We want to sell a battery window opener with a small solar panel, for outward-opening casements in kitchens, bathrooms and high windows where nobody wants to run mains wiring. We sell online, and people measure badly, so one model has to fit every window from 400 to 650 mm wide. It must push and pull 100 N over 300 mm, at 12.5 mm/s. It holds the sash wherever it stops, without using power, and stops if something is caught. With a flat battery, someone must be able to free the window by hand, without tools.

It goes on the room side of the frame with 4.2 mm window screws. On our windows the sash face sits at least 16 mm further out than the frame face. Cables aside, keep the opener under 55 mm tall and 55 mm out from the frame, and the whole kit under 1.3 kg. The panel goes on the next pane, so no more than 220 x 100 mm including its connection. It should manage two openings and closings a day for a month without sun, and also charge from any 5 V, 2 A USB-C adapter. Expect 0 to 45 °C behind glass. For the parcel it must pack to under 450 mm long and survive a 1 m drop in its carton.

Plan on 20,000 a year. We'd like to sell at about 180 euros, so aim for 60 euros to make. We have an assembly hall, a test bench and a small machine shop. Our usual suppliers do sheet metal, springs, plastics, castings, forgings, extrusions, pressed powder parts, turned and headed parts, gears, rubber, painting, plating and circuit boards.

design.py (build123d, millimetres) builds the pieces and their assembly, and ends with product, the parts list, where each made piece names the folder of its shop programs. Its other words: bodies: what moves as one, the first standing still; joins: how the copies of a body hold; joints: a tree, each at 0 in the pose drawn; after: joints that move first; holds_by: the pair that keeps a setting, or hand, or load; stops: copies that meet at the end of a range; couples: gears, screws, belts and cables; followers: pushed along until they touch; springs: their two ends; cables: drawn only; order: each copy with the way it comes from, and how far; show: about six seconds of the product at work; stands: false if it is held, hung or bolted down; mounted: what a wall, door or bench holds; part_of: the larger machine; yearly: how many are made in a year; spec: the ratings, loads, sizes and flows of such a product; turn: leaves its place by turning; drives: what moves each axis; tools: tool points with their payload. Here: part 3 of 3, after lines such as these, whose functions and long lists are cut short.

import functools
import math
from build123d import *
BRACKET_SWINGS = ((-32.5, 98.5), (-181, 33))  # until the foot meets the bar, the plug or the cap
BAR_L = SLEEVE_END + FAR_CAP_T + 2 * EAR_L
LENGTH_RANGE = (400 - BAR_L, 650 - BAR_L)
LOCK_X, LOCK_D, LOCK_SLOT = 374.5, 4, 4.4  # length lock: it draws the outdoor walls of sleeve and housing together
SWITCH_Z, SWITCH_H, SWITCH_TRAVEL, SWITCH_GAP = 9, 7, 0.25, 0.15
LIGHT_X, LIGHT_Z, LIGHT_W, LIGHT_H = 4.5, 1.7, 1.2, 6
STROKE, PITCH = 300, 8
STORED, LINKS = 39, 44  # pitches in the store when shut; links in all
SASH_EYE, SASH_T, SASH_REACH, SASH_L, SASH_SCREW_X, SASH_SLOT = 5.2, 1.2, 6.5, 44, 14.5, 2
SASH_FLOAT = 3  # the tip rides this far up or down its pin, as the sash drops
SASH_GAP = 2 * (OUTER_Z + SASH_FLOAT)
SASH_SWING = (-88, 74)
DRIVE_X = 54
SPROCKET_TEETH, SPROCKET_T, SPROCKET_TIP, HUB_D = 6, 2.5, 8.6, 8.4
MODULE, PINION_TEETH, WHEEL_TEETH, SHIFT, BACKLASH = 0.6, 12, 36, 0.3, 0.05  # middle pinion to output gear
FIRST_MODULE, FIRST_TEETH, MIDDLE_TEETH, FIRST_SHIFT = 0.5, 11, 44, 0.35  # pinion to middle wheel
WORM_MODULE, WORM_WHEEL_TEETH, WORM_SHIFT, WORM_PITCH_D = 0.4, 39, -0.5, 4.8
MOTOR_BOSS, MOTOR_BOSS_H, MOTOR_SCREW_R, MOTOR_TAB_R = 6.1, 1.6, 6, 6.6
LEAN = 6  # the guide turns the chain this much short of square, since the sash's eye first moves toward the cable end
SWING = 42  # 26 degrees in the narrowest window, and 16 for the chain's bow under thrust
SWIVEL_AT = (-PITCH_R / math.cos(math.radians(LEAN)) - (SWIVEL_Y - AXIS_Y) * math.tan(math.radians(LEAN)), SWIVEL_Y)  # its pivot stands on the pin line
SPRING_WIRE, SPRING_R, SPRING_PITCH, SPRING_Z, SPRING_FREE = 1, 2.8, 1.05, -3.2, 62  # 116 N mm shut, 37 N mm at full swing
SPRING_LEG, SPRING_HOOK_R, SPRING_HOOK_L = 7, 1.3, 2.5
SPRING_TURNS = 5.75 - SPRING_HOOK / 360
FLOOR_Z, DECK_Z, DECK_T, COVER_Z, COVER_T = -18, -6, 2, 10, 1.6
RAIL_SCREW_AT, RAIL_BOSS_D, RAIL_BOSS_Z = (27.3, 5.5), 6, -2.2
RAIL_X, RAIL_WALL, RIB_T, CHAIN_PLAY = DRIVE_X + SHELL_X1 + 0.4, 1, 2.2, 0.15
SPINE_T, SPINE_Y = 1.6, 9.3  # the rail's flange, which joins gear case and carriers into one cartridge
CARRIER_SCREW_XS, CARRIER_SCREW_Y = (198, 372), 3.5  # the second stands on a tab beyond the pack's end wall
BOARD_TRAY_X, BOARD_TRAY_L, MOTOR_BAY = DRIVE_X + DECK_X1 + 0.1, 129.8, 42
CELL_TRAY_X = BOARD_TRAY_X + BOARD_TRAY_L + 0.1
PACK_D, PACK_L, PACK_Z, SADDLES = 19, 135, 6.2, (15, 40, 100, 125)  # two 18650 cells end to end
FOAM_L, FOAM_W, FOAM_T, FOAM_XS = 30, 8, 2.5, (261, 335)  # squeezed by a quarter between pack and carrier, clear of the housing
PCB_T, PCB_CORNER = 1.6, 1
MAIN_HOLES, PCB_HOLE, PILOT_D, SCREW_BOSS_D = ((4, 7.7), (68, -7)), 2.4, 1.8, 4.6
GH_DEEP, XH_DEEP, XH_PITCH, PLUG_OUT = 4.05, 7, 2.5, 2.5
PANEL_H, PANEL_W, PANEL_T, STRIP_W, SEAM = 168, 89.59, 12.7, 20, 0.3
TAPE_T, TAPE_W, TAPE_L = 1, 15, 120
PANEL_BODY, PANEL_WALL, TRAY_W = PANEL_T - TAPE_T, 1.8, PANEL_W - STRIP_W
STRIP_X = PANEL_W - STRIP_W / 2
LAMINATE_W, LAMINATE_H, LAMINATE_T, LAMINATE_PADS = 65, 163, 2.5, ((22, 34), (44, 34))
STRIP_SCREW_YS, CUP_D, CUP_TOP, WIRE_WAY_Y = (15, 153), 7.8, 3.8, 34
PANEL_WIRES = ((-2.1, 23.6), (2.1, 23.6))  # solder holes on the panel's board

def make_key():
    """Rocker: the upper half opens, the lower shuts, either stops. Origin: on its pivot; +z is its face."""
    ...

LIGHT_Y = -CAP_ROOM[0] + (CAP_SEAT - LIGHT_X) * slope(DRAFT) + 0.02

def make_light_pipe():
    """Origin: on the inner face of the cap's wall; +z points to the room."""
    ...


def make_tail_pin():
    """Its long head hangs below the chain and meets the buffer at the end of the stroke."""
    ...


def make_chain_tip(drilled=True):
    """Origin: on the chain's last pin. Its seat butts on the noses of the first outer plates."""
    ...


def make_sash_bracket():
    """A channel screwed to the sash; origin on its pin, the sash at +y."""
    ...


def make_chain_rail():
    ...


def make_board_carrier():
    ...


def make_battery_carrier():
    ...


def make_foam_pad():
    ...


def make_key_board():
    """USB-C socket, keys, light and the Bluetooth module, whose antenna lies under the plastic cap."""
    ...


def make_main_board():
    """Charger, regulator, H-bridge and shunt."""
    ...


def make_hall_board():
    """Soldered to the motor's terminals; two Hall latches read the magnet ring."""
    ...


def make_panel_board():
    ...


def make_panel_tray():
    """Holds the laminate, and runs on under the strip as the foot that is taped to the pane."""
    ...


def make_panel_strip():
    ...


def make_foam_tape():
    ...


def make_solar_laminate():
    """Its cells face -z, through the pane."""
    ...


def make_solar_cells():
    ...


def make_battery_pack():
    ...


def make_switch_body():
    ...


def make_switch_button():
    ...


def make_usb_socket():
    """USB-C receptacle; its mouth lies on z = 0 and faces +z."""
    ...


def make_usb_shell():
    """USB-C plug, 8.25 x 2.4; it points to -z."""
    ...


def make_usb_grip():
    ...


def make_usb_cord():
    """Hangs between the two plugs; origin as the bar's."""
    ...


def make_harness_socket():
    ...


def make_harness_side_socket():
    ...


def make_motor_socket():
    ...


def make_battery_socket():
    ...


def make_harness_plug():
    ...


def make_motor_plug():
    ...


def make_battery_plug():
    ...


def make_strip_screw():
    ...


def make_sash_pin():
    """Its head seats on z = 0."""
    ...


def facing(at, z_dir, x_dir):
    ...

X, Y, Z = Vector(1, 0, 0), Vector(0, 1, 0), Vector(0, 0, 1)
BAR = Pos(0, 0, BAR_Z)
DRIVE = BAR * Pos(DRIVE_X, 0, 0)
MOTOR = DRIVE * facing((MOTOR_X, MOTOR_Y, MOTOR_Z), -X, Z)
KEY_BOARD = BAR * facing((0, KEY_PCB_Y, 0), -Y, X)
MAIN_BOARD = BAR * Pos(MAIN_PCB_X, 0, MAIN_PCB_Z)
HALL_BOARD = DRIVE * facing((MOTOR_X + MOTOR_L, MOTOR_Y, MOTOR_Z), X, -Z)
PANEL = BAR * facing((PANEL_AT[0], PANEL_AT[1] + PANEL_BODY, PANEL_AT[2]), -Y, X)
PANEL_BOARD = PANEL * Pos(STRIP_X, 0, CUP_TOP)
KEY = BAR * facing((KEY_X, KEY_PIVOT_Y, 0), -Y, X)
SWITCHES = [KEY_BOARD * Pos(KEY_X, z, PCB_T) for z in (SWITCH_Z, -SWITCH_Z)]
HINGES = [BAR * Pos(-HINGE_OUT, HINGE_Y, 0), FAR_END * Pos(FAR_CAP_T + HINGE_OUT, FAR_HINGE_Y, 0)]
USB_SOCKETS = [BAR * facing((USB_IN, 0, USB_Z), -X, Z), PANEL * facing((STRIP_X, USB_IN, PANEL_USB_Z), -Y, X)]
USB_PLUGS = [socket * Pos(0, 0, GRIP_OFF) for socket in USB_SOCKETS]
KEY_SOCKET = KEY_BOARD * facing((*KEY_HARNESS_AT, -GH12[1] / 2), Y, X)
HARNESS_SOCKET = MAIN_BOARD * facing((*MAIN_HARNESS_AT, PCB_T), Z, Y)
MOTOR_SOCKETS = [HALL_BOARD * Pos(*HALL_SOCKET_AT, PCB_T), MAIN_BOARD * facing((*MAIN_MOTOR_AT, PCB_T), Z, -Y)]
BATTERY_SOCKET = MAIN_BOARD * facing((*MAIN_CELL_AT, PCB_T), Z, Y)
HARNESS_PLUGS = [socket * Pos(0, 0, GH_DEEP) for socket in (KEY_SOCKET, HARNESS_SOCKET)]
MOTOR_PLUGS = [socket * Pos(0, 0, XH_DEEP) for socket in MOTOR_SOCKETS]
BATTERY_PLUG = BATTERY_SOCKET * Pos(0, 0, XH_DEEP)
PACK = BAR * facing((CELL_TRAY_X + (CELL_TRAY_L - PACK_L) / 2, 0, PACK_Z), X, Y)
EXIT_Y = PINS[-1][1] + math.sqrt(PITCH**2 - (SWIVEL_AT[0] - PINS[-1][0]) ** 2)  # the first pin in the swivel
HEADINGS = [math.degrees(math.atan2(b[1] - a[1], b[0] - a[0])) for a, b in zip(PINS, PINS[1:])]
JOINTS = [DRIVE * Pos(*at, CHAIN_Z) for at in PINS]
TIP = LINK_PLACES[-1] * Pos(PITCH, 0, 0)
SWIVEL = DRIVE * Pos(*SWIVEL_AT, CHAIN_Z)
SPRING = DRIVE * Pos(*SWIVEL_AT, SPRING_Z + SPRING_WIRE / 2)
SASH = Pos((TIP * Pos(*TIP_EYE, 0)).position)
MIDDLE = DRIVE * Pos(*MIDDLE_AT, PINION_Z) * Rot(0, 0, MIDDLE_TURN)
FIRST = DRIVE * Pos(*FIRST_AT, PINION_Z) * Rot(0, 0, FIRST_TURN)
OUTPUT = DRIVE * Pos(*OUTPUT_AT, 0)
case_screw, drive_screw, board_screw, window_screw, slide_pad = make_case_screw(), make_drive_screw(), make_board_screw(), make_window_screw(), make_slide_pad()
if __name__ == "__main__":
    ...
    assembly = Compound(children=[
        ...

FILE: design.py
        JOINTS[0] * make_tail_pin(),  # Tail pin-1
        TIP * make_chain_tip(),  # Chain tip-1
        SASH * make_sash_bracket(),  # Sash bracket-1
        SASH * Pos(0, 0, SASH_GAP / 2 + SASH_T) * make_sash_pin(),  # Sash pin-1
        *[SASH * facing((x, SASH_REACH, 0), -Y, X) * window_screw for x in (SASH_SCREW_X, -SASH_SCREW_X)],  # Sash screw
        BAR * Pos(RAIL_X, 0, 0) * make_chain_rail(),  # Chain rail-1
        DRIVE * facing((*RAIL_SCREW_AT, DECK_Z - SPINE_T), -Z, X) * drive_screw,  # Rail screw-1
        *[BAR * facing((x, CARRIER_SCREW_Y, DECK_Z - SPINE_T), -Z, X) * board_screw for x in CARRIER_SCREW_XS],  # Carrier screw
        BAR * Pos(BOARD_TRAY_X, 0, 0) * make_board_carrier(),  # Board carrier-1
        BAR * Pos(CELL_TRAY_X, 0, 0) * make_battery_carrier(),  # Battery carrier-1
        PACK * make_battery_pack(),  # Battery pack-1
        *[BAR * facing((x, side * PACK_D / 2, PACK_Z), Y * side, X) * make_foam_pad() for x in FOAM_XS for side in (1, -1)],  # Foam pad
        MAIN_BOARD * make_main_board(),  # Main board-1
        *[MAIN_BOARD * Pos(*at, PCB_T) * board_screw for at in MAIN_HOLES],  # Board screw
        HALL_BOARD * make_hall_board(),  # Hall board-1
        KEY_BOARD * make_key_board(),  # Key board-1
        KEY * make_key(),  # Key-1
        BAR * facing((LIGHT_X, LIGHT_Y, LIGHT_Z), -Y, X) * make_light_pipe(),  # Light pipe-1
        *[place * make_switch_body() for place in SWITCHES],  # Switch body
        *[place * make_switch_button() for place in SWITCHES],  # Switch button
        KEY_SOCKET * make_harness_side_socket(),  # Harness side socket-1
        HARNESS_SOCKET * make_harness_socket(),  # Harness socket-1
        *[place * make_motor_socket() for place in MOTOR_SOCKETS],  # Motor socket
        BATTERY_SOCKET * make_battery_socket(),  # Battery socket-1
        *[place * make_harness_plug() for place in HARNESS_PLUGS],  # Harness plug
        *[place * make_motor_plug() for place in MOTOR_PLUGS],  # Motor plug
        BATTERY_PLUG * make_battery_plug(),  # Battery plug-1
        *[place * make_usb_socket() for place in USB_SOCKETS],  # Usb socket
        *[place * make_usb_shell() for place in USB_PLUGS],  # Usb shell
        *[place * make_usb_grip() for place in USB_PLUGS],  # Usb grip
        BAR * make_usb_cord(),  # Usb cord-1
        PANEL * make_panel_tray(),  # Panel tray-1
        PANEL * make_panel_strip(),  # Panel strip-1
        PANEL * Pos(TRAY_W / 2, PANEL_H / 2, 0) * make_solar_laminate(),  # Solar laminate-1
        PANEL * Pos(TRAY_W / 2, PANEL_H / 2, 0) * make_solar_cells(),  # Solar cells-1
        PANEL_BOARD * make_panel_board(),  # Panel board-1
        *[PANEL * facing((STRIP_X, y, CUP_TOP - PANEL_WALL), -Z, X) * make_strip_screw() for y in STRIP_SCREW_YS],  # Strip screw
        PANEL * Pos(STRIP_X - 1, PANEL_H / 2, -TAPE_T) * make_foam_tape(),  # Foam tape-1
    ])


def made(name, material, finish, **more):
    return name, {"folder": name.lower().replace(" ", "_"), "material": material, "finish": finish, **more}


def bought(name, sold_as, material=None, finish=None, grams=None, **more):
    facts = {"material": material, "finish": finish, "grams": grams, **more}
    return name, {"bought": sold_as, **{key: value for key, value in facts.items() if value is not None}}


def tapped(d, pitch, start, end):
    return {"male": False, "d": d, "pitch": pitch, "from": list(start), "to": list(end)}


def point(place, *offset):
    return [round(v, 3) for v in (place * Pos(*offset or (0, 0, 0))).position]


def way(place, sense=1):
    return [round(sense * v, 3) for v in place.z_axis.direction]


def copies(piece, *numbers):
    return [f"{piece}-{n}" for n in numbers]


def put(names, origin=None, travel=15, **more):
    step = {"put": [names] if isinstance(names, str) else names, **more}
    return {**step, "from": list(origin), "travel": travel} if origin else step


def link(k):
    """The copies of link k, counted from the tail: two plates, the two bushes or pins that join them, and the bushes' rollers."""
    if k % 2:
        return copies("Outer plate", k, k + 1) + copies("Chain pin", k, k + 1)
    return copies("Inner plate", k + 1, k + 2) + copies("Chain bush", k + 1, k + 2) + copies("Chain roller", k + 1, k + 2)


def layer(piece, first, origin):
    """The lower or upper plates, in two goes, since neighbours butt."""
    return [put(copies(piece, *range(start, LINKS + 1, 4)), origin) for start in (first, first + 2)]


WHITE, WHITE_PAINT, CONNECTOR = "#ebebeb plastic", "#ebebeb paint", ("PA6", "#e8e2cc plastic")
RED, BLACK, GREY = "#c0281e rubber", "black rubber", "#8a8d90 rubber"
HARNESS_LOOP = (((9.5, 4.5, 10), -X), ((5, 5.5, 2), -Z), ((15, 5.5, -11), X), ((25, 5.5, 0), Z))  # lets the cap come 60 mm off
HARNESS_Z, HARNESS_WAY = 18, ((36, 2), (85, -6), (135, -6), (167, -1))  # over the gear cover and past the motor
MOTOR_ARCH, PACK_LEAD_Y, PACK_LEAD_Z = (152, 15.2), -4, (9, 17.5)  # the slack of the motor's lead; the pack's lead doubles back over it
MOTOR_NAME = "brushed DC motor 180, 3.7 V, 7300 rpm, 22 mN m and 4.8 A at stall, shaft at both ends, knurled in front"
LEAD_NAME = "USB-C to USB-C lead, 170 mm between moulded plugs, 3 mm cable, 5 V 3 A"
SWITCH_NAME = "tactile switch 6 x 6 x 7, surface mount, 5 N"  # 3.6 N at the rocker's ends
SOLAR_NAME = "small solar panel 5 V 1.6 W, 163 x 65 x 2.5, epoxy"
BEARING_NAME = "ball bearing MR84ZZ, 4 x 8 x 3"
FOLDS = [0] + [a - b for a, b in zip(HEADINGS, HEADINGS[1:])]
EACH = range(1, LINKS + 1)
FOLD_LIMIT = 360 / SPROCKET_TEETH + 2
PIN_ON_PIVOT = SWIVEL_AT[1] - EXIT_Y + 19 * PITCH  # half way out
OPEN_SWING = math.degrees(math.asin(STROKE / 2 / (BAR_L - DRIVE_X)))
KEY_ROCK = math.degrees(math.atan((SWITCH_GAP + SWITCH_TRAVEL) / (SWITCH_Z + 1)))

product = {
    "name": "Solar battery chain opener for casement windows",
    "yearly": 20000,
    "stands": False,
    "part_of": "casement window",
    "mounted": [*copies("Frame bracket", 1, 2), *copies("Frame screw", 1, 2, 3, 4), "Foam tape-1"],
    "pieces": dict([
        made("Inner housing", "aluminium 6063-T6", WHITE_PAINT),
        made("Outer sleeve", "aluminium 6063-T6", WHITE_PAINT),
        made("Cable cap", "PC-ABS", WHITE),
        made("Far cap", "PC-ABS", WHITE),
        made("Closing plug", "ABS", WHITE),
        made("Slide pad", "acetal (POM)", WHITE),
        made("Key", "ABS", WHITE),
        made("Light pipe", "PC", "#707478 plastic"),
        made("Frame bracket", "steel DC01", "#45474d paint"),
        made("Bracket pin", "stainless steel 304", "steel"),
        made("Chain shell", "zinc", "zinc"),
        made("Gear case", "zinc", "zinc"),
        made("Gear cover", "zinc", "zinc"),
        made("Curved guide", "case-hardening steel 16MnCr5", "blackened steel"),
        made("Exit swivel", "zinc", "nickel"),
        made("Swivel spring", "spring steel", "steel"),
        made("Buffer", "rubber NBR", "black rubber"),
        made("Output shaft", "case-hardening steel 16MnCr5", "steel"),
        made("Sprocket", "sintered steel", "blackened steel"),
        made("Output gear", "sintered steel", "blackened steel"),
        made("Pinion", "alloy steel 42CrMo4", "steel"),
        made("Middle pinion", "alloy steel 42CrMo4", "steel"),
        made("Middle wheel", "sintered steel", "steel"),
        made("Worm wheel", "acetal (POM)", "#f2eedd plastic"),
        made("Worm", "brass C360", "brass"),
        made("Thrust plate", "stainless steel 304", "steel"),
        made("Bearing spacer", "brass C360", "brass"),
        made("Inner plate", "stainless spring steel 301", "stainless steel"),
        made("Outer plate", "stainless spring steel 301", "stainless steel"),
        made("Chain bush", "stainless steel 420", "stainless steel"),
        made("Chain roller", "stainless steel 420", "stainless steel"),
        made("Chain pin", "stainless steel 304", "stainless steel", set=True),
        made("Tail pin", "stainless steel 304", "stainless steel", set=True),
        made("Chain tip", "zinc", "nickel"),
        made("Sash bracket", "stainless steel 304", "stainless steel"),
        made("Chain rail", "acetal (POM)", "black plastic"),
        made("Board carrier", "ABS V0", "#55585c plastic"),
        made("Battery carrier", "ABS V0", "#55585c plastic"),
        made("Foam pad", "foam", "black rubber"),
        made("Main board", "FR4", "green"),
        made("Key board", "FR4", "green"),
        made("Hall board", "FR4", "green"),
        made("Panel board", "FR4", "green"),
        made("Panel tray", "ASA", WHITE),
        made("Panel strip", "ASA", WHITE),
        made("Foam tape", "foam", "#b9bcc0 rubber"),
        bought("Motor", MOTOR_NAME, "steel", "zinc steel", 31, threads=[tapped(2, 0.4, (x, 0, 0), (x, 0, -4.5)) for x in (MOTOR_SCREW_R, -MOTOR_SCREW_R)]),
        bought("Motor shaft", MOTOR_NAME, "steel", "steel", 1.4),
        bought("Magnet ring", "ring magnet 6 x 2 x 3, magnetised across, neodymium", "neodymium magnet", "nickel", 0.57),
        bought("Thrust inner ring", BEARING_NAME, "bearing steel 100Cr6", "steel", 0.16),
        bought("Thrust outer ring", BEARING_NAME, "bearing steel 100Cr6", "steel", 0.42),
        bought("Bronze bush", "sintered bronze bush 4 x 8 x 4", "sintered bronze SINT-A50, oil-soaked", "bronze, brass-coloured", 1.0),
        bought("Gear pin", "hardened dowel pin 2.5 m6 x 20, steel, ISO 8734", "hardened steel, 60 HRC", "ground steel", 0.77),
        bought("Battery pack", "lithium-ion pack, two 18650 cells in parallel, 3.7 V 5 Ah, with protection board, thermistor and lead", "lithium-ion cells", "#2f6fc0 plastic", 96),
        bought("Switch body", SWITCH_NAME, "pa6", "black plastic", 0.25),
        bought("Switch button", SWITCH_NAME, "pom", "grey plastic", 0.058),
        bought("Usb socket", "USB-C socket GCT USB4125, 5 V 3 A", "stainless steel 304", "nickel", 0.6),
        bought("Usb shell", LEAD_NAME, "stainless steel 304", "nickel", 0.33),
        bought("Usb grip", LEAD_NAME, "pvc", WHITE, 3),
        bought("Usb cord", LEAD_NAME, "TPE rubber", "#ebebeb rubber", 2.5),
        bought("Harness socket", "JST GH header BM12B, 12 ways, 1 A", *CONNECTOR, 0.4),
        bought("Harness side socket", "JST GH side header SM12B, 12 ways, 1 A", *CONNECTOR, 0.4),
        bought("Motor socket", "JST XH header B6B, 6 ways, 3 A", *CONNECTOR, 0.6),
        bought("Battery socket", "JST XH header B3B, 3 ways, 3 A", *CONNECTOR, 0.3),
        bought("Harness plug", "JST GH plug GHR-12V, 12 ways, 1 A", *CONNECTOR, 0.4),
        bought("Motor plug", "JST XH plug XHP-6, 6 ways, 3 A", *CONNECTOR, 0.7),
        bought("Battery plug", "JST XH plug XHP-3, 3 ways, 3 A", *CONNECTOR, 0.4),
        bought("Solar laminate", SOLAR_NAME, "fibreglass and epoxy", "black plastic", 40),
        bought("Solar cells", SOLAR_NAME, "silicon", "dark blue", 6),
        bought("Sash pin", "detent pin 5 x 15 with fixed ring grip, stainless, 15 N to draw", "stainless steel 304", "stainless steel", 6),

        # The gear case's, drive's, motor's and lock's screws come with a thread-locking patch
        bought("Tie screw", "ISO7045 M3x25"),
        bought("Case screw", "ISO7380 M3x8"),
        bought("Drive screw", "ISO7380 M3x6"),
        bought("Rail screw", "ISO7380 M3x6"),
        bought("Motor screw", "ISO7045 M2x8"),
        bought("Lock screw", "ISO7380 M4x8"),
        bought("Lock washer", "ISO7089 M4"),
        bought("Lock nut", "ISO4032 M4"),
        bought("Bracket clip", "DIN6799 2.3"),
        bought("Cap screw", "TAPPING 2.2x6.5"),
        bought("Carrier screw", "TAPPING 2.2x6.5"),
        bought("Board screw", "TAPPING 2.2x6.5"),
        bought("Strip screw", "TAPPING 2.2x8"),
        bought("Frame screw", "TAPPING 4.2x16", hosted=True),
        bought("Sash screw", "TAPPING 4.2x16", hosted=True),  # they go into the sash, which swings with the bracket
        bought("Far cap screw", "wafer-head tapping screw 2.2 x 6.5, cross recess, white head", "steel", WHITE_PAINT, 0.4,
               threads=[{"male": True, "d": 2.2, "pitch": -0.8, "from": [0, 0, 0], "to": [0, 0, -6.5]}]),
    ]),
    "bodies": {
        "housing": [],
        "sleeve": ["Outer sleeve-1", "Far cap-1", *copies("Far cap screw", 1, 2), "Bracket pin-2", "Bracket clip-2"],
        "near bracket": ["Frame bracket-1", *copies("Frame screw", 1, 2)],
        "far bracket": ["Frame bracket-2", *copies("Frame screw", 3, 4)],
        "rotor": ["Motor shaft-1", "Worm-1", "Thrust inner ring-1", "Magnet ring-1"],
        "first gear": ["Worm wheel-1", "Pinion-1"],
        "middle gear": ["Middle wheel-1", "Middle pinion-1"],
        "output": ["Output shaft-1", "Output gear-1", "Sprocket-1"],
        "swivel": ["Exit swivel-1"],
        **{f"link {k}": link(k) + ["Tail pin-1"] * (k == 0) + ["Chain tip-1"] * (k == LINKS - 1) for k in range(LINKS)},
        "sash bracket": ["Sash bracket-1", "Sash pin-1", *copies("Sash screw", 1, 2)],
        "key": ["Key-1"],
        "open button": ["Switch button-1"],
        "shut button": ["Switch button-2"],
    },
    "joins": [
        *[[bar, plate, "press"] for k in range(0, LINKS, 2) for plate in link(k)[:2] for bar in link(k)[2:4]],
        *[[bar, plate, "stake"] for k in range(1, LINKS, 2) for plate in link(k)[:2] for bar in link(k)[2:]],
        ["Tail pin-1", "Chain bush-1", "stake"],
        ["Worm-1", "Motor shaft-1", "press"], ["Thrust inner ring-1", "Worm-1", "glue"], ["Magnet ring-1", "Motor shaft-1", "glue"],
        ["Worm wheel-1", "Pinion-1", "overmould"], ["Middle wheel-1", "Middle pinion-1", "press"],
        ["Bronze bush-1", "Chain shell-1", "press"], ["Bronze bush-2", "Gear cover-1", "press"], ["Buffer-1", "Chain shell-1", "glue"],
        *[[pin, "Gear case-1", "press"] for pin in copies("Gear pin", 1, 2)],
        *[[pad, "Inner housing-1", "press"] for pad in copies("Slide pad", 1, 2, 3, 4)],
        ["Sash pin-1", "Sash bracket-1", "snap"],
        ["Light pipe-1", "Cable cap-1", "glue"],
        ["Hall board-1", "Motor-1", "solder"], ["Motor socket-1", "Hall board-1", "solder"], ["Usb socket-2", "Panel board-1", "solder"],
        *[[part, "Key board-1", "solder"] for part in ("Usb socket-1", "Harness side socket-1", "Switch body-1", "Switch body-2")],
        *[[part, "Main board-1", "solder"] for part in ("Harness socket-1", "Motor socket-2", "Battery socket-1")],
        # The plugs are held by their contacts and latches, and come out by hand
        ["Harness plug-1", "Harness side socket-1", "press"], ["Harness plug-2", "Harness socket-1", "press"], ["Battery plug-1", "Battery socket-1", "press"],
        ["Motor plug-1", "Motor socket-1", "press"], ["Motor plug-2", "Motor socket-2", "press"],
        ["Usb shell-1", "Usb socket-1", "press"], ["Usb shell-2", "Usb socket-2", "press"],
        ["Battery pack-1", "Battery carrier-1", "snap"], *[[pad, "Battery pack-1", "glue"] for pad in copies("Foam pad", 1, 2, 3, 4)],
        ["Solar cells-1", "Solar laminate-1", "glue"], ["Solar laminate-1", "Panel tray-1", "glue"], ["Foam tape-1", "Panel tray-1", "glue"],
    ],
    "joints": [
        # The sash sets the swing, against the spring
        {"name": "swing", "type": "hinge", "on": "housing", "moves": "swivel", "at": point(SWIVEL), "axis": [0, 0, -1], "range": [-LEAN, SWING],
         "after": {"chain": PIN_ON_PIVOT}, "holds_by": "load"},
        {"name": "chain", "type": "slide", "on": "swivel", "moves": f"link {LINKS - 1}", "at": point(JOINTS[-2]), "axis": [0, 1, 0], "range": [0, STROKE]},
        # Each joint also gives 0.7 degrees backward, until its nose butts
        *[{"name": f"fold {k}", "type": "hinge", "on": f"link {k}", "moves": f"link {k - 1}", "at": point(JOINTS[k]), "axis": [0, 0, 1],
           "range": [-FOLDS[k], FOLD_LIMIT - FOLDS[k]]} for k in range(LINKS - 1, 0, -1)],
        # The sash carries its bracket, and so sets the height of the fork against the tip
        {"name": "sash pivot", "type": "turn-slide", "on": f"link {LINKS - 1}", "moves": "sash bracket", "at": point(SASH), "axis": [0, 0, -1],
         "range": {"turn": list(SASH_SWING), "slide": [-SASH_FLOAT, SASH_FLOAT]}, "after": {"chain": STROKE / 2}, "holds_by": "load"},
        {"name": "length", "type": "slide", "on": "housing", "moves": "sleeve", "at": point(BAR, LOCK_X, 0, 0), "axis": [1, 0, 0], "range": list(LENGTH_RANGE),
         "holds_by": ["Lock washer-1", "Outer sleeve-1"]},
        # The brackets swing on their pins until they are screwed to the frame; with one pin drawn, the bar swings into the room on the other
        *[{"name": name, "type": "hinge", "on": body, "moves": name, "at": point(place), "axis": [0, 0, 1], "range": list(swing), "holds_by": "hand"}
          for name, body, place, swing in zip(("near bracket", "far bracket"), ("housing", "sleeve"), HINGES, BRACKET_SWINGS)],
        {"name": "sprocket", "type": "hinge", "on": "housing", "moves": "output", "at": point(OUTPUT), "axis": [0, 0, 1]},
        {"name": "middle gear", "type": "hinge", "on": "housing", "moves": "middle gear", "at": point(MIDDLE), "axis": [0, 0, 1]},
        {"name": "worm wheel", "type": "hinge", "on": "housing", "moves": "first gear", "at": point(FIRST), "axis": [0, 0, 1]},
        {"name": "motor", "type": "hinge", "on": "housing", "moves": "rotor", "at": point(MOTOR), "axis": [1, 0, 0]},
        {"name": "key", "type": "hinge", "on": "housing", "moves": "key", "at": point(KEY), "axis": [1, 0, 0], "range": [-KEY_ROCK, KEY_ROCK], "holds_by": "hand"},
        *[{"name": name, "type": "slide", "on": "housing", "moves": name, "at": point(place, 0, 0, SWITCH_H), "axis": [0, 1, 0], "range": [0, SWITCH_TRAVEL]}
          for name, place in zip(("open button", "shut button"), SWITCHES)],
    ],
    "stops": [
        {"joint": "chain", "at": 0, "between": ["Chain tip-1", "Exit swivel-1"]},
        {"joint": "chain", "at": STROKE, "between": ["Tail pin-1", "Buffer-1"]},
        {"joint": "swing", "at": -LEAN, "between": ["Exit swivel-1", "Curved guide-1"]},
        {"joint": "swing", "at": SWING, "between": ["Exit swivel-1", "Chain shell-1"]},
        *[{"joint": "length", "at": end, "between": ["Lock screw-1", "Outer sleeve-1"]} for end in LENGTH_RANGE],
    ],
    "couples": [
        # The sprocket drives every roller in turn
        {"follows": "sprocket", "drive": "chain", "ratio": -360 / (SPROCKET_TEETH * PITCH), "between": ["Sprocket-1", f"Chain roller-{STORED + 1}"]},
        {"follows": "middle gear", "drive": "sprocket", "ratio": -WHEEL_TEETH / PINION_TEETH, "between": ["Middle pinion-1", "Output gear-1"]},
        {"follows": "worm wheel", "drive": "middle gear", "ratio": -MIDDLE_TEETH / FIRST_TEETH, "between": ["Pinion-1", "Middle wheel-1"]},
        {"follows": "motor", "drive": "worm wheel", "ratio": WORM_WHEEL_TEETH, "between": ["Worm-1", "Worm wheel-1"]},
    ],
    # Each link folds only as far as the guide makes its roller; past the guide, the swivel and then its nose keep it straight
    "followers": [
        *[{"joint": f"fold {k}", "between": [f"Chain roller-{k}", "Curved guide-1"], "toward": -1} for k in range(LINKS - 1, 0, -1)],
        {"joint": "open button", "between": ["Switch button-1", "Key-1"], "toward": -1},
        {"joint": "shut button", "between": ["Switch button-2", "Key-1"], "toward": -1},
    ],
    "springs": [{"copy": "Swivel spring-1", "from": ["housing", point(SPRING, -SPRING_LEG, -SPRING_R, 0)], "to": ["swivel", point(SPRING, 0, -1.8, SPRING_TURNS * SPRING_PITCH)]}],
    # Greased, the train passes 22% at the sprocket's worst angle: worm 39%, spur stages 83%, output bushes 95%, chain in its corner 78%, swivel 93%.
    # 7.8 mN m x 468 x 22% / 8 mm = 100 N at 1.9 A; 150 N take 2.75 A, and the bridge limits at 2.9 A, which a 3.2 V pack drives through 1.1 ohm.
    # 7300 rpm / 468 x 48 mm = 12.5 mm/s unloaded, and 6 mm/s at 100 N
    "drives": [{"joint": "chain", "by": ["Motor-1", "Motor shaft-1"], "rated": 100, "peak": 150, "speed": 12.5}],
    "tools": [{"on": "Chain tip-1", "at": point(SASH), "payload_kg": 10.2}],  # the rated 100 N act along the chain, not downward
    # Rails: VBUS 5 V, 2 A at most, from the panel or an adapter by the lead, the key board and the harness to the charger on the main board.
    # VBAT 3.0 to 4.2 V, 3 A, from the protected pack by the battery lead (plus, minus, thermistor) and a 4 A fuse; it charges at 0.6 A.
    # 3V3, 250 mA, from the main board's regulator.
    # Motor: DRV8833 on the main board, both bridges in parallel, limited to 2.9 A by its shunt; two cores of the motor cable to the Hall board.
    # Encoder: two Hall latches in quadrature; the other four cores of the motor cable, then the harness to the controller on the key board.
    # Keys, reset and light lie on the key board. Either key stops a run: the controller drops WAKE, which opens the bridge. The worm is the brake.
    "cables": [
        *[{"d": d, "finish": finish, "through": [
            ["housing", point(HARNESS_PLUGS[0], pin, 0, PLUG_OUT), [0, 0, 1]],
            *[["housing", point(BAR, x, y + lane, z), list(heading)] for (x, y, z), heading in HARNESS_LOOP],
            *[["housing", point(BAR, x, y + lane, HARNESS_Z), [1, 0, 0]] for x, y in HARNESS_WAY],
            ["housing", point(HARNESS_PLUGS[1], pin, 0, PLUG_OUT), [0, 0, -1]]]}
          for d, finish, pin, lane in ((1.3, RED, -6.25, -2), (1.3, BLACK, -3.75, -0.6), (2.2, GREY, 2.5, 1.3))],
        *[{"d": 1.2, "finish": finish, "through": [
            ["housing", point(MOTOR_PLUGS[0], pin, 0, PLUG_OUT), [1, 0, 0]],
            ["housing", point(BAR, MOTOR_ARCH[0], -pin, MOTOR_ARCH[1]), [1, 0, 0]],
            ["housing", point(MOTOR_PLUGS[1], pin, 0, PLUG_OUT), [0, 0, -1]]]}
          for pin, finish in zip([XH_PITCH * (k - 2.5) for k in range(6)], (RED, BLACK, GREY, GREY, GREY, GREY))],
        *[{"d": 1.3, "finish": finish, "through": [
            ["housing", point(BATTERY_PLUG, XH_PITCH * lane, 0, PLUG_OUT), [0, 0, 1]],
            *[["housing", point(PACK, PACK_LEAD_Y + 1.4 * lane, PACK_LEAD_Z[1] - PACK_Z, along), [1, 0, 0]] for along in (6, PACK_L + 1)],
            ["housing", point(PACK, PACK_LEAD_Y + 1.4 * lane, sum(PACK_LEAD_Z) / 2 - PACK_Z, PACK_L + 5.5), [0, 0, -1]],
            ["housing", point(PACK, PACK_LEAD_Y + 1.4 * lane, PACK_LEAD_Z[0] - PACK_Z, PACK_L), [-1, 0, 0]]]}
          for lane, finish in zip((-1, 0, 1), (RED, BLACK, GREY))],
        *[{"d": 1, "finish": finish, "through": [
            ["housing", point(PANEL, *pad, LAMINATE_T), way(PANEL)],
            ["housing", point(PANEL, pad[0] + 4, WIRE_WAY_Y + side, 6.3), [1, 0, 0]],
            ["housing", point(PANEL, TRAY_W, WIRE_WAY_Y + side, 6.3), [1, 0, 0]],
            ["housing", point(PANEL_BOARD, hole[0], hole[1] + 4, PCB_T + 3.6), [0, 0, -1]],
            ["housing", point(PANEL_BOARD, *hole, PCB_T), way(PANEL, -1)]]}
          for finish, pad, hole, side in zip((BLACK, RED), LAMINATE_PADS[::-1], PANEL_WIRES, (-0.8, 0.8))],
    ],
    "order": [
        {"group": "chain", "steps": [  # laid up in a nest; both ends of every pin are spin-riveted, which doesn't swell it in its bush
            *layer("Outer plate", 1, Z), put(copies("Chain pin", *EACH), Z), *layer("Inner plate", 1, Z), put(copies("Chain bush", *EACH), Z),
            put(copies("Chain roller", *EACH), Z), *layer("Inner plate", 2, Z), put("Chain tip-1", Z), *layer("Outer plate", 2, Z)]},
        {"group": "worm", "steps": [put("Worm-1"), put(["Thrust inner ring-1", "Thrust outer ring-1"], X)]},
        {"group": "motor", "steps": [
            put(["Motor-1", "Motor shaft-1"]), put("Bearing spacer-1", -X, 20), put("@worm", -X, 20), put("Hall board-1", X), put("Motor socket-1", X), put("Magnet ring-1", X)]},
        {"group": "deck", "steps": [put("Gear case-1"), put("@motor", X, 25), put("Thrust plate-1", -X, 16), put(copies("Motor screw", 1, 2), -X, 10)]},
        {"group": "first gear", "steps": [put("Pinion-1"), put("Worm wheel-1", Z)]},
        {"group": "middle gear", "steps": [put("Middle pinion-1"), put("Middle wheel-1", -Z)]},
        {"group": "cover", "steps": [put("Gear cover-1"), put("Bronze bush-2", Z)]},
        {"group": "main board", "steps": [put("Main board-1"), put(["Harness socket-1", "Motor socket-2", "Battery socket-1"], Z)]},
        {"group": "electrics", "steps": [put("Board carrier-1"), put("@main board", Z, 25), put(copies("Board screw", 1, 2), Z)]},
        {"group": "pack", "steps": [put("Battery pack-1"), put(copies("Foam pad", 1, 3), Y), put(copies("Foam pad", 2, 4), -Y)]},
        {"group": "cartridge", "steps": [
            put("Chain shell-1"), put(["Bronze bush-1", "Buffer-1"], Z), put("Curved guide-1", Z), put(["Sprocket-1", "Exit swivel-1"], Z), put("Output shaft-1", Z),
            put("@chain", in_place="threaded"), put("Tail pin-1", -Z), put("@deck", Z, 25), put("Case screw-1", Z), put("Swivel spring-1", Z),
            put("@middle gear", -Y, 30), put(copies("Gear pin", 1, 2), Z, 25), put("@first gear", Z, 20), put("Output gear-1", Z),
            put("@cover", Z, 20), put([*copies("Tie screw", 1, 2), "Case screw-2"], Z, 35),  # gears and chain are greased before the cover goes on
            put("Chain rail-1", X, 310), put("Rail screw-1", -Z), put("@electrics", X, 300), put("Battery carrier-1", Z, 20), put(copies("Carrier screw", 1, 2), -Z),
            put("@pack", Z, 25), put("Motor plug-1", X, 8), put(["Motor plug-2", "Battery plug-1", "Harness plug-2"], Z, 8)]},
        {"group": "key board", "steps": [
            put("Key board-1"), put(["Usb socket-1", "Harness side socket-1"], Y), put(["Switch body-1", "Switch button-1"], -Y), put(["Switch body-2", "Switch button-2"], -Y),
            put("Harness plug-1", Z, 8)]},  # on the harness's loop, once the cartridge is in the housing
        {"group": "cap", "steps": [
            put("Cable cap-1"), put("Light pipe-1", path=[[0, 2.5, 0], [35, 0, 0]]), put("Key-1", path=[[0, 3, 0], [30, 0, 0]]), put("@key board", X, 35)]},
        {"group": "plug", "steps": [put("Closing plug-1"), put("Lock nut-1", Y)]},
        {"group": "panel board", "steps": [put("Panel board-1"), put("Usb socket-2", -Y)]},
        {"group": "panel", "steps": [
            put("Panel tray-1"), put(["Solar laminate-1", "Solar cells-1"], Y), put("@panel board", -Y), put("Panel strip-1", -Y), put(copies("Strip screw", 1, 2), Y), put("Foam tape-1", Y)]},
        put("Inner housing-1"), put("@cartridge", -X, 400), put(copies("Drive screw", 1, 2), -Z), put("@cap", -X, 40), put(copies("Cap screw", 1, 2), Y), put("@plug", X, 20),
        put(copies("Slide pad", 1, 2), Z), put(copies("Slide pad", 3, 4), -Z), put("Outer sleeve-1", X, 220), put("Lock washer-1", Y), put("Lock screw-1", Y),
        put("Far cap-1", X, 35), put("Far cap screw-1", Z), put("Far cap screw-2", -Z),
        {"group": "near bracket", "steps": [put("Frame bracket-1"), put(copies("Frame screw", 1, 2), -Y, 20)]}, put("@near bracket", Y, 20), put("Bracket pin-1", Z, 48),
        {"group": "far bracket", "steps": [put("Frame bracket-2"), put(copies("Frame screw", 3, 4), -Y, 20)]}, put("@far bracket", Y, 20), put("Bracket pin-2", Z, 48),
        put(copies("Bracket clip", 1, 2), -Y, 10),
        {"group": "sash bracket", "steps": [put("Sash bracket-1"), put(copies("Sash screw", 1, 2), -Y, 20)]}, put("@sash bracket", Y), put("Sash pin-1", Z, 25),
        put("@panel", -Y, 20), put(["Usb shell-1", "Usb grip-1"], -X), put(["Usb shell-2", "Usb grip-2"], -Z), put("Usb cord-1", in_place="threaded"),
    ],
    "show": [
        {"move": {"length": LENGTH_RANGE[0]}, "seconds": 0.5}, {"move": {"length": LENGTH_RANGE[1]}, "seconds": 0.8}, {"move": {"length": 0}, "seconds": 0.5},
        {"move": {"key": -KEY_ROCK}, "seconds": 0.15}, {"move": {"key": 0}, "seconds": 0.15},
        {"move": {"chain": STROKE, "swing": OPEN_SWING, "sash pivot.turn": OPEN_SWING}, "seconds": 2.5, "steady": True},
        {"move": {"key": KEY_ROCK}, "seconds": 0.15}, {"move": {"key": 0}, "seconds": 0.15},
        {"move": {"chain": 0, "swing": 0, "sash pivot.turn": 0}, "seconds": 2, "steady": True},
    ],
    "spec": {
        "grams": 1110,
        "volts": 5, "watts": 10,
        "work": [{"drive": "chain", "by": "motor", "out": "chain", "travel": STROKE, "newtons": 100, "rated": 150}],
        "loads": [{"joint": "chain", "newtons": 100}],
    },
}
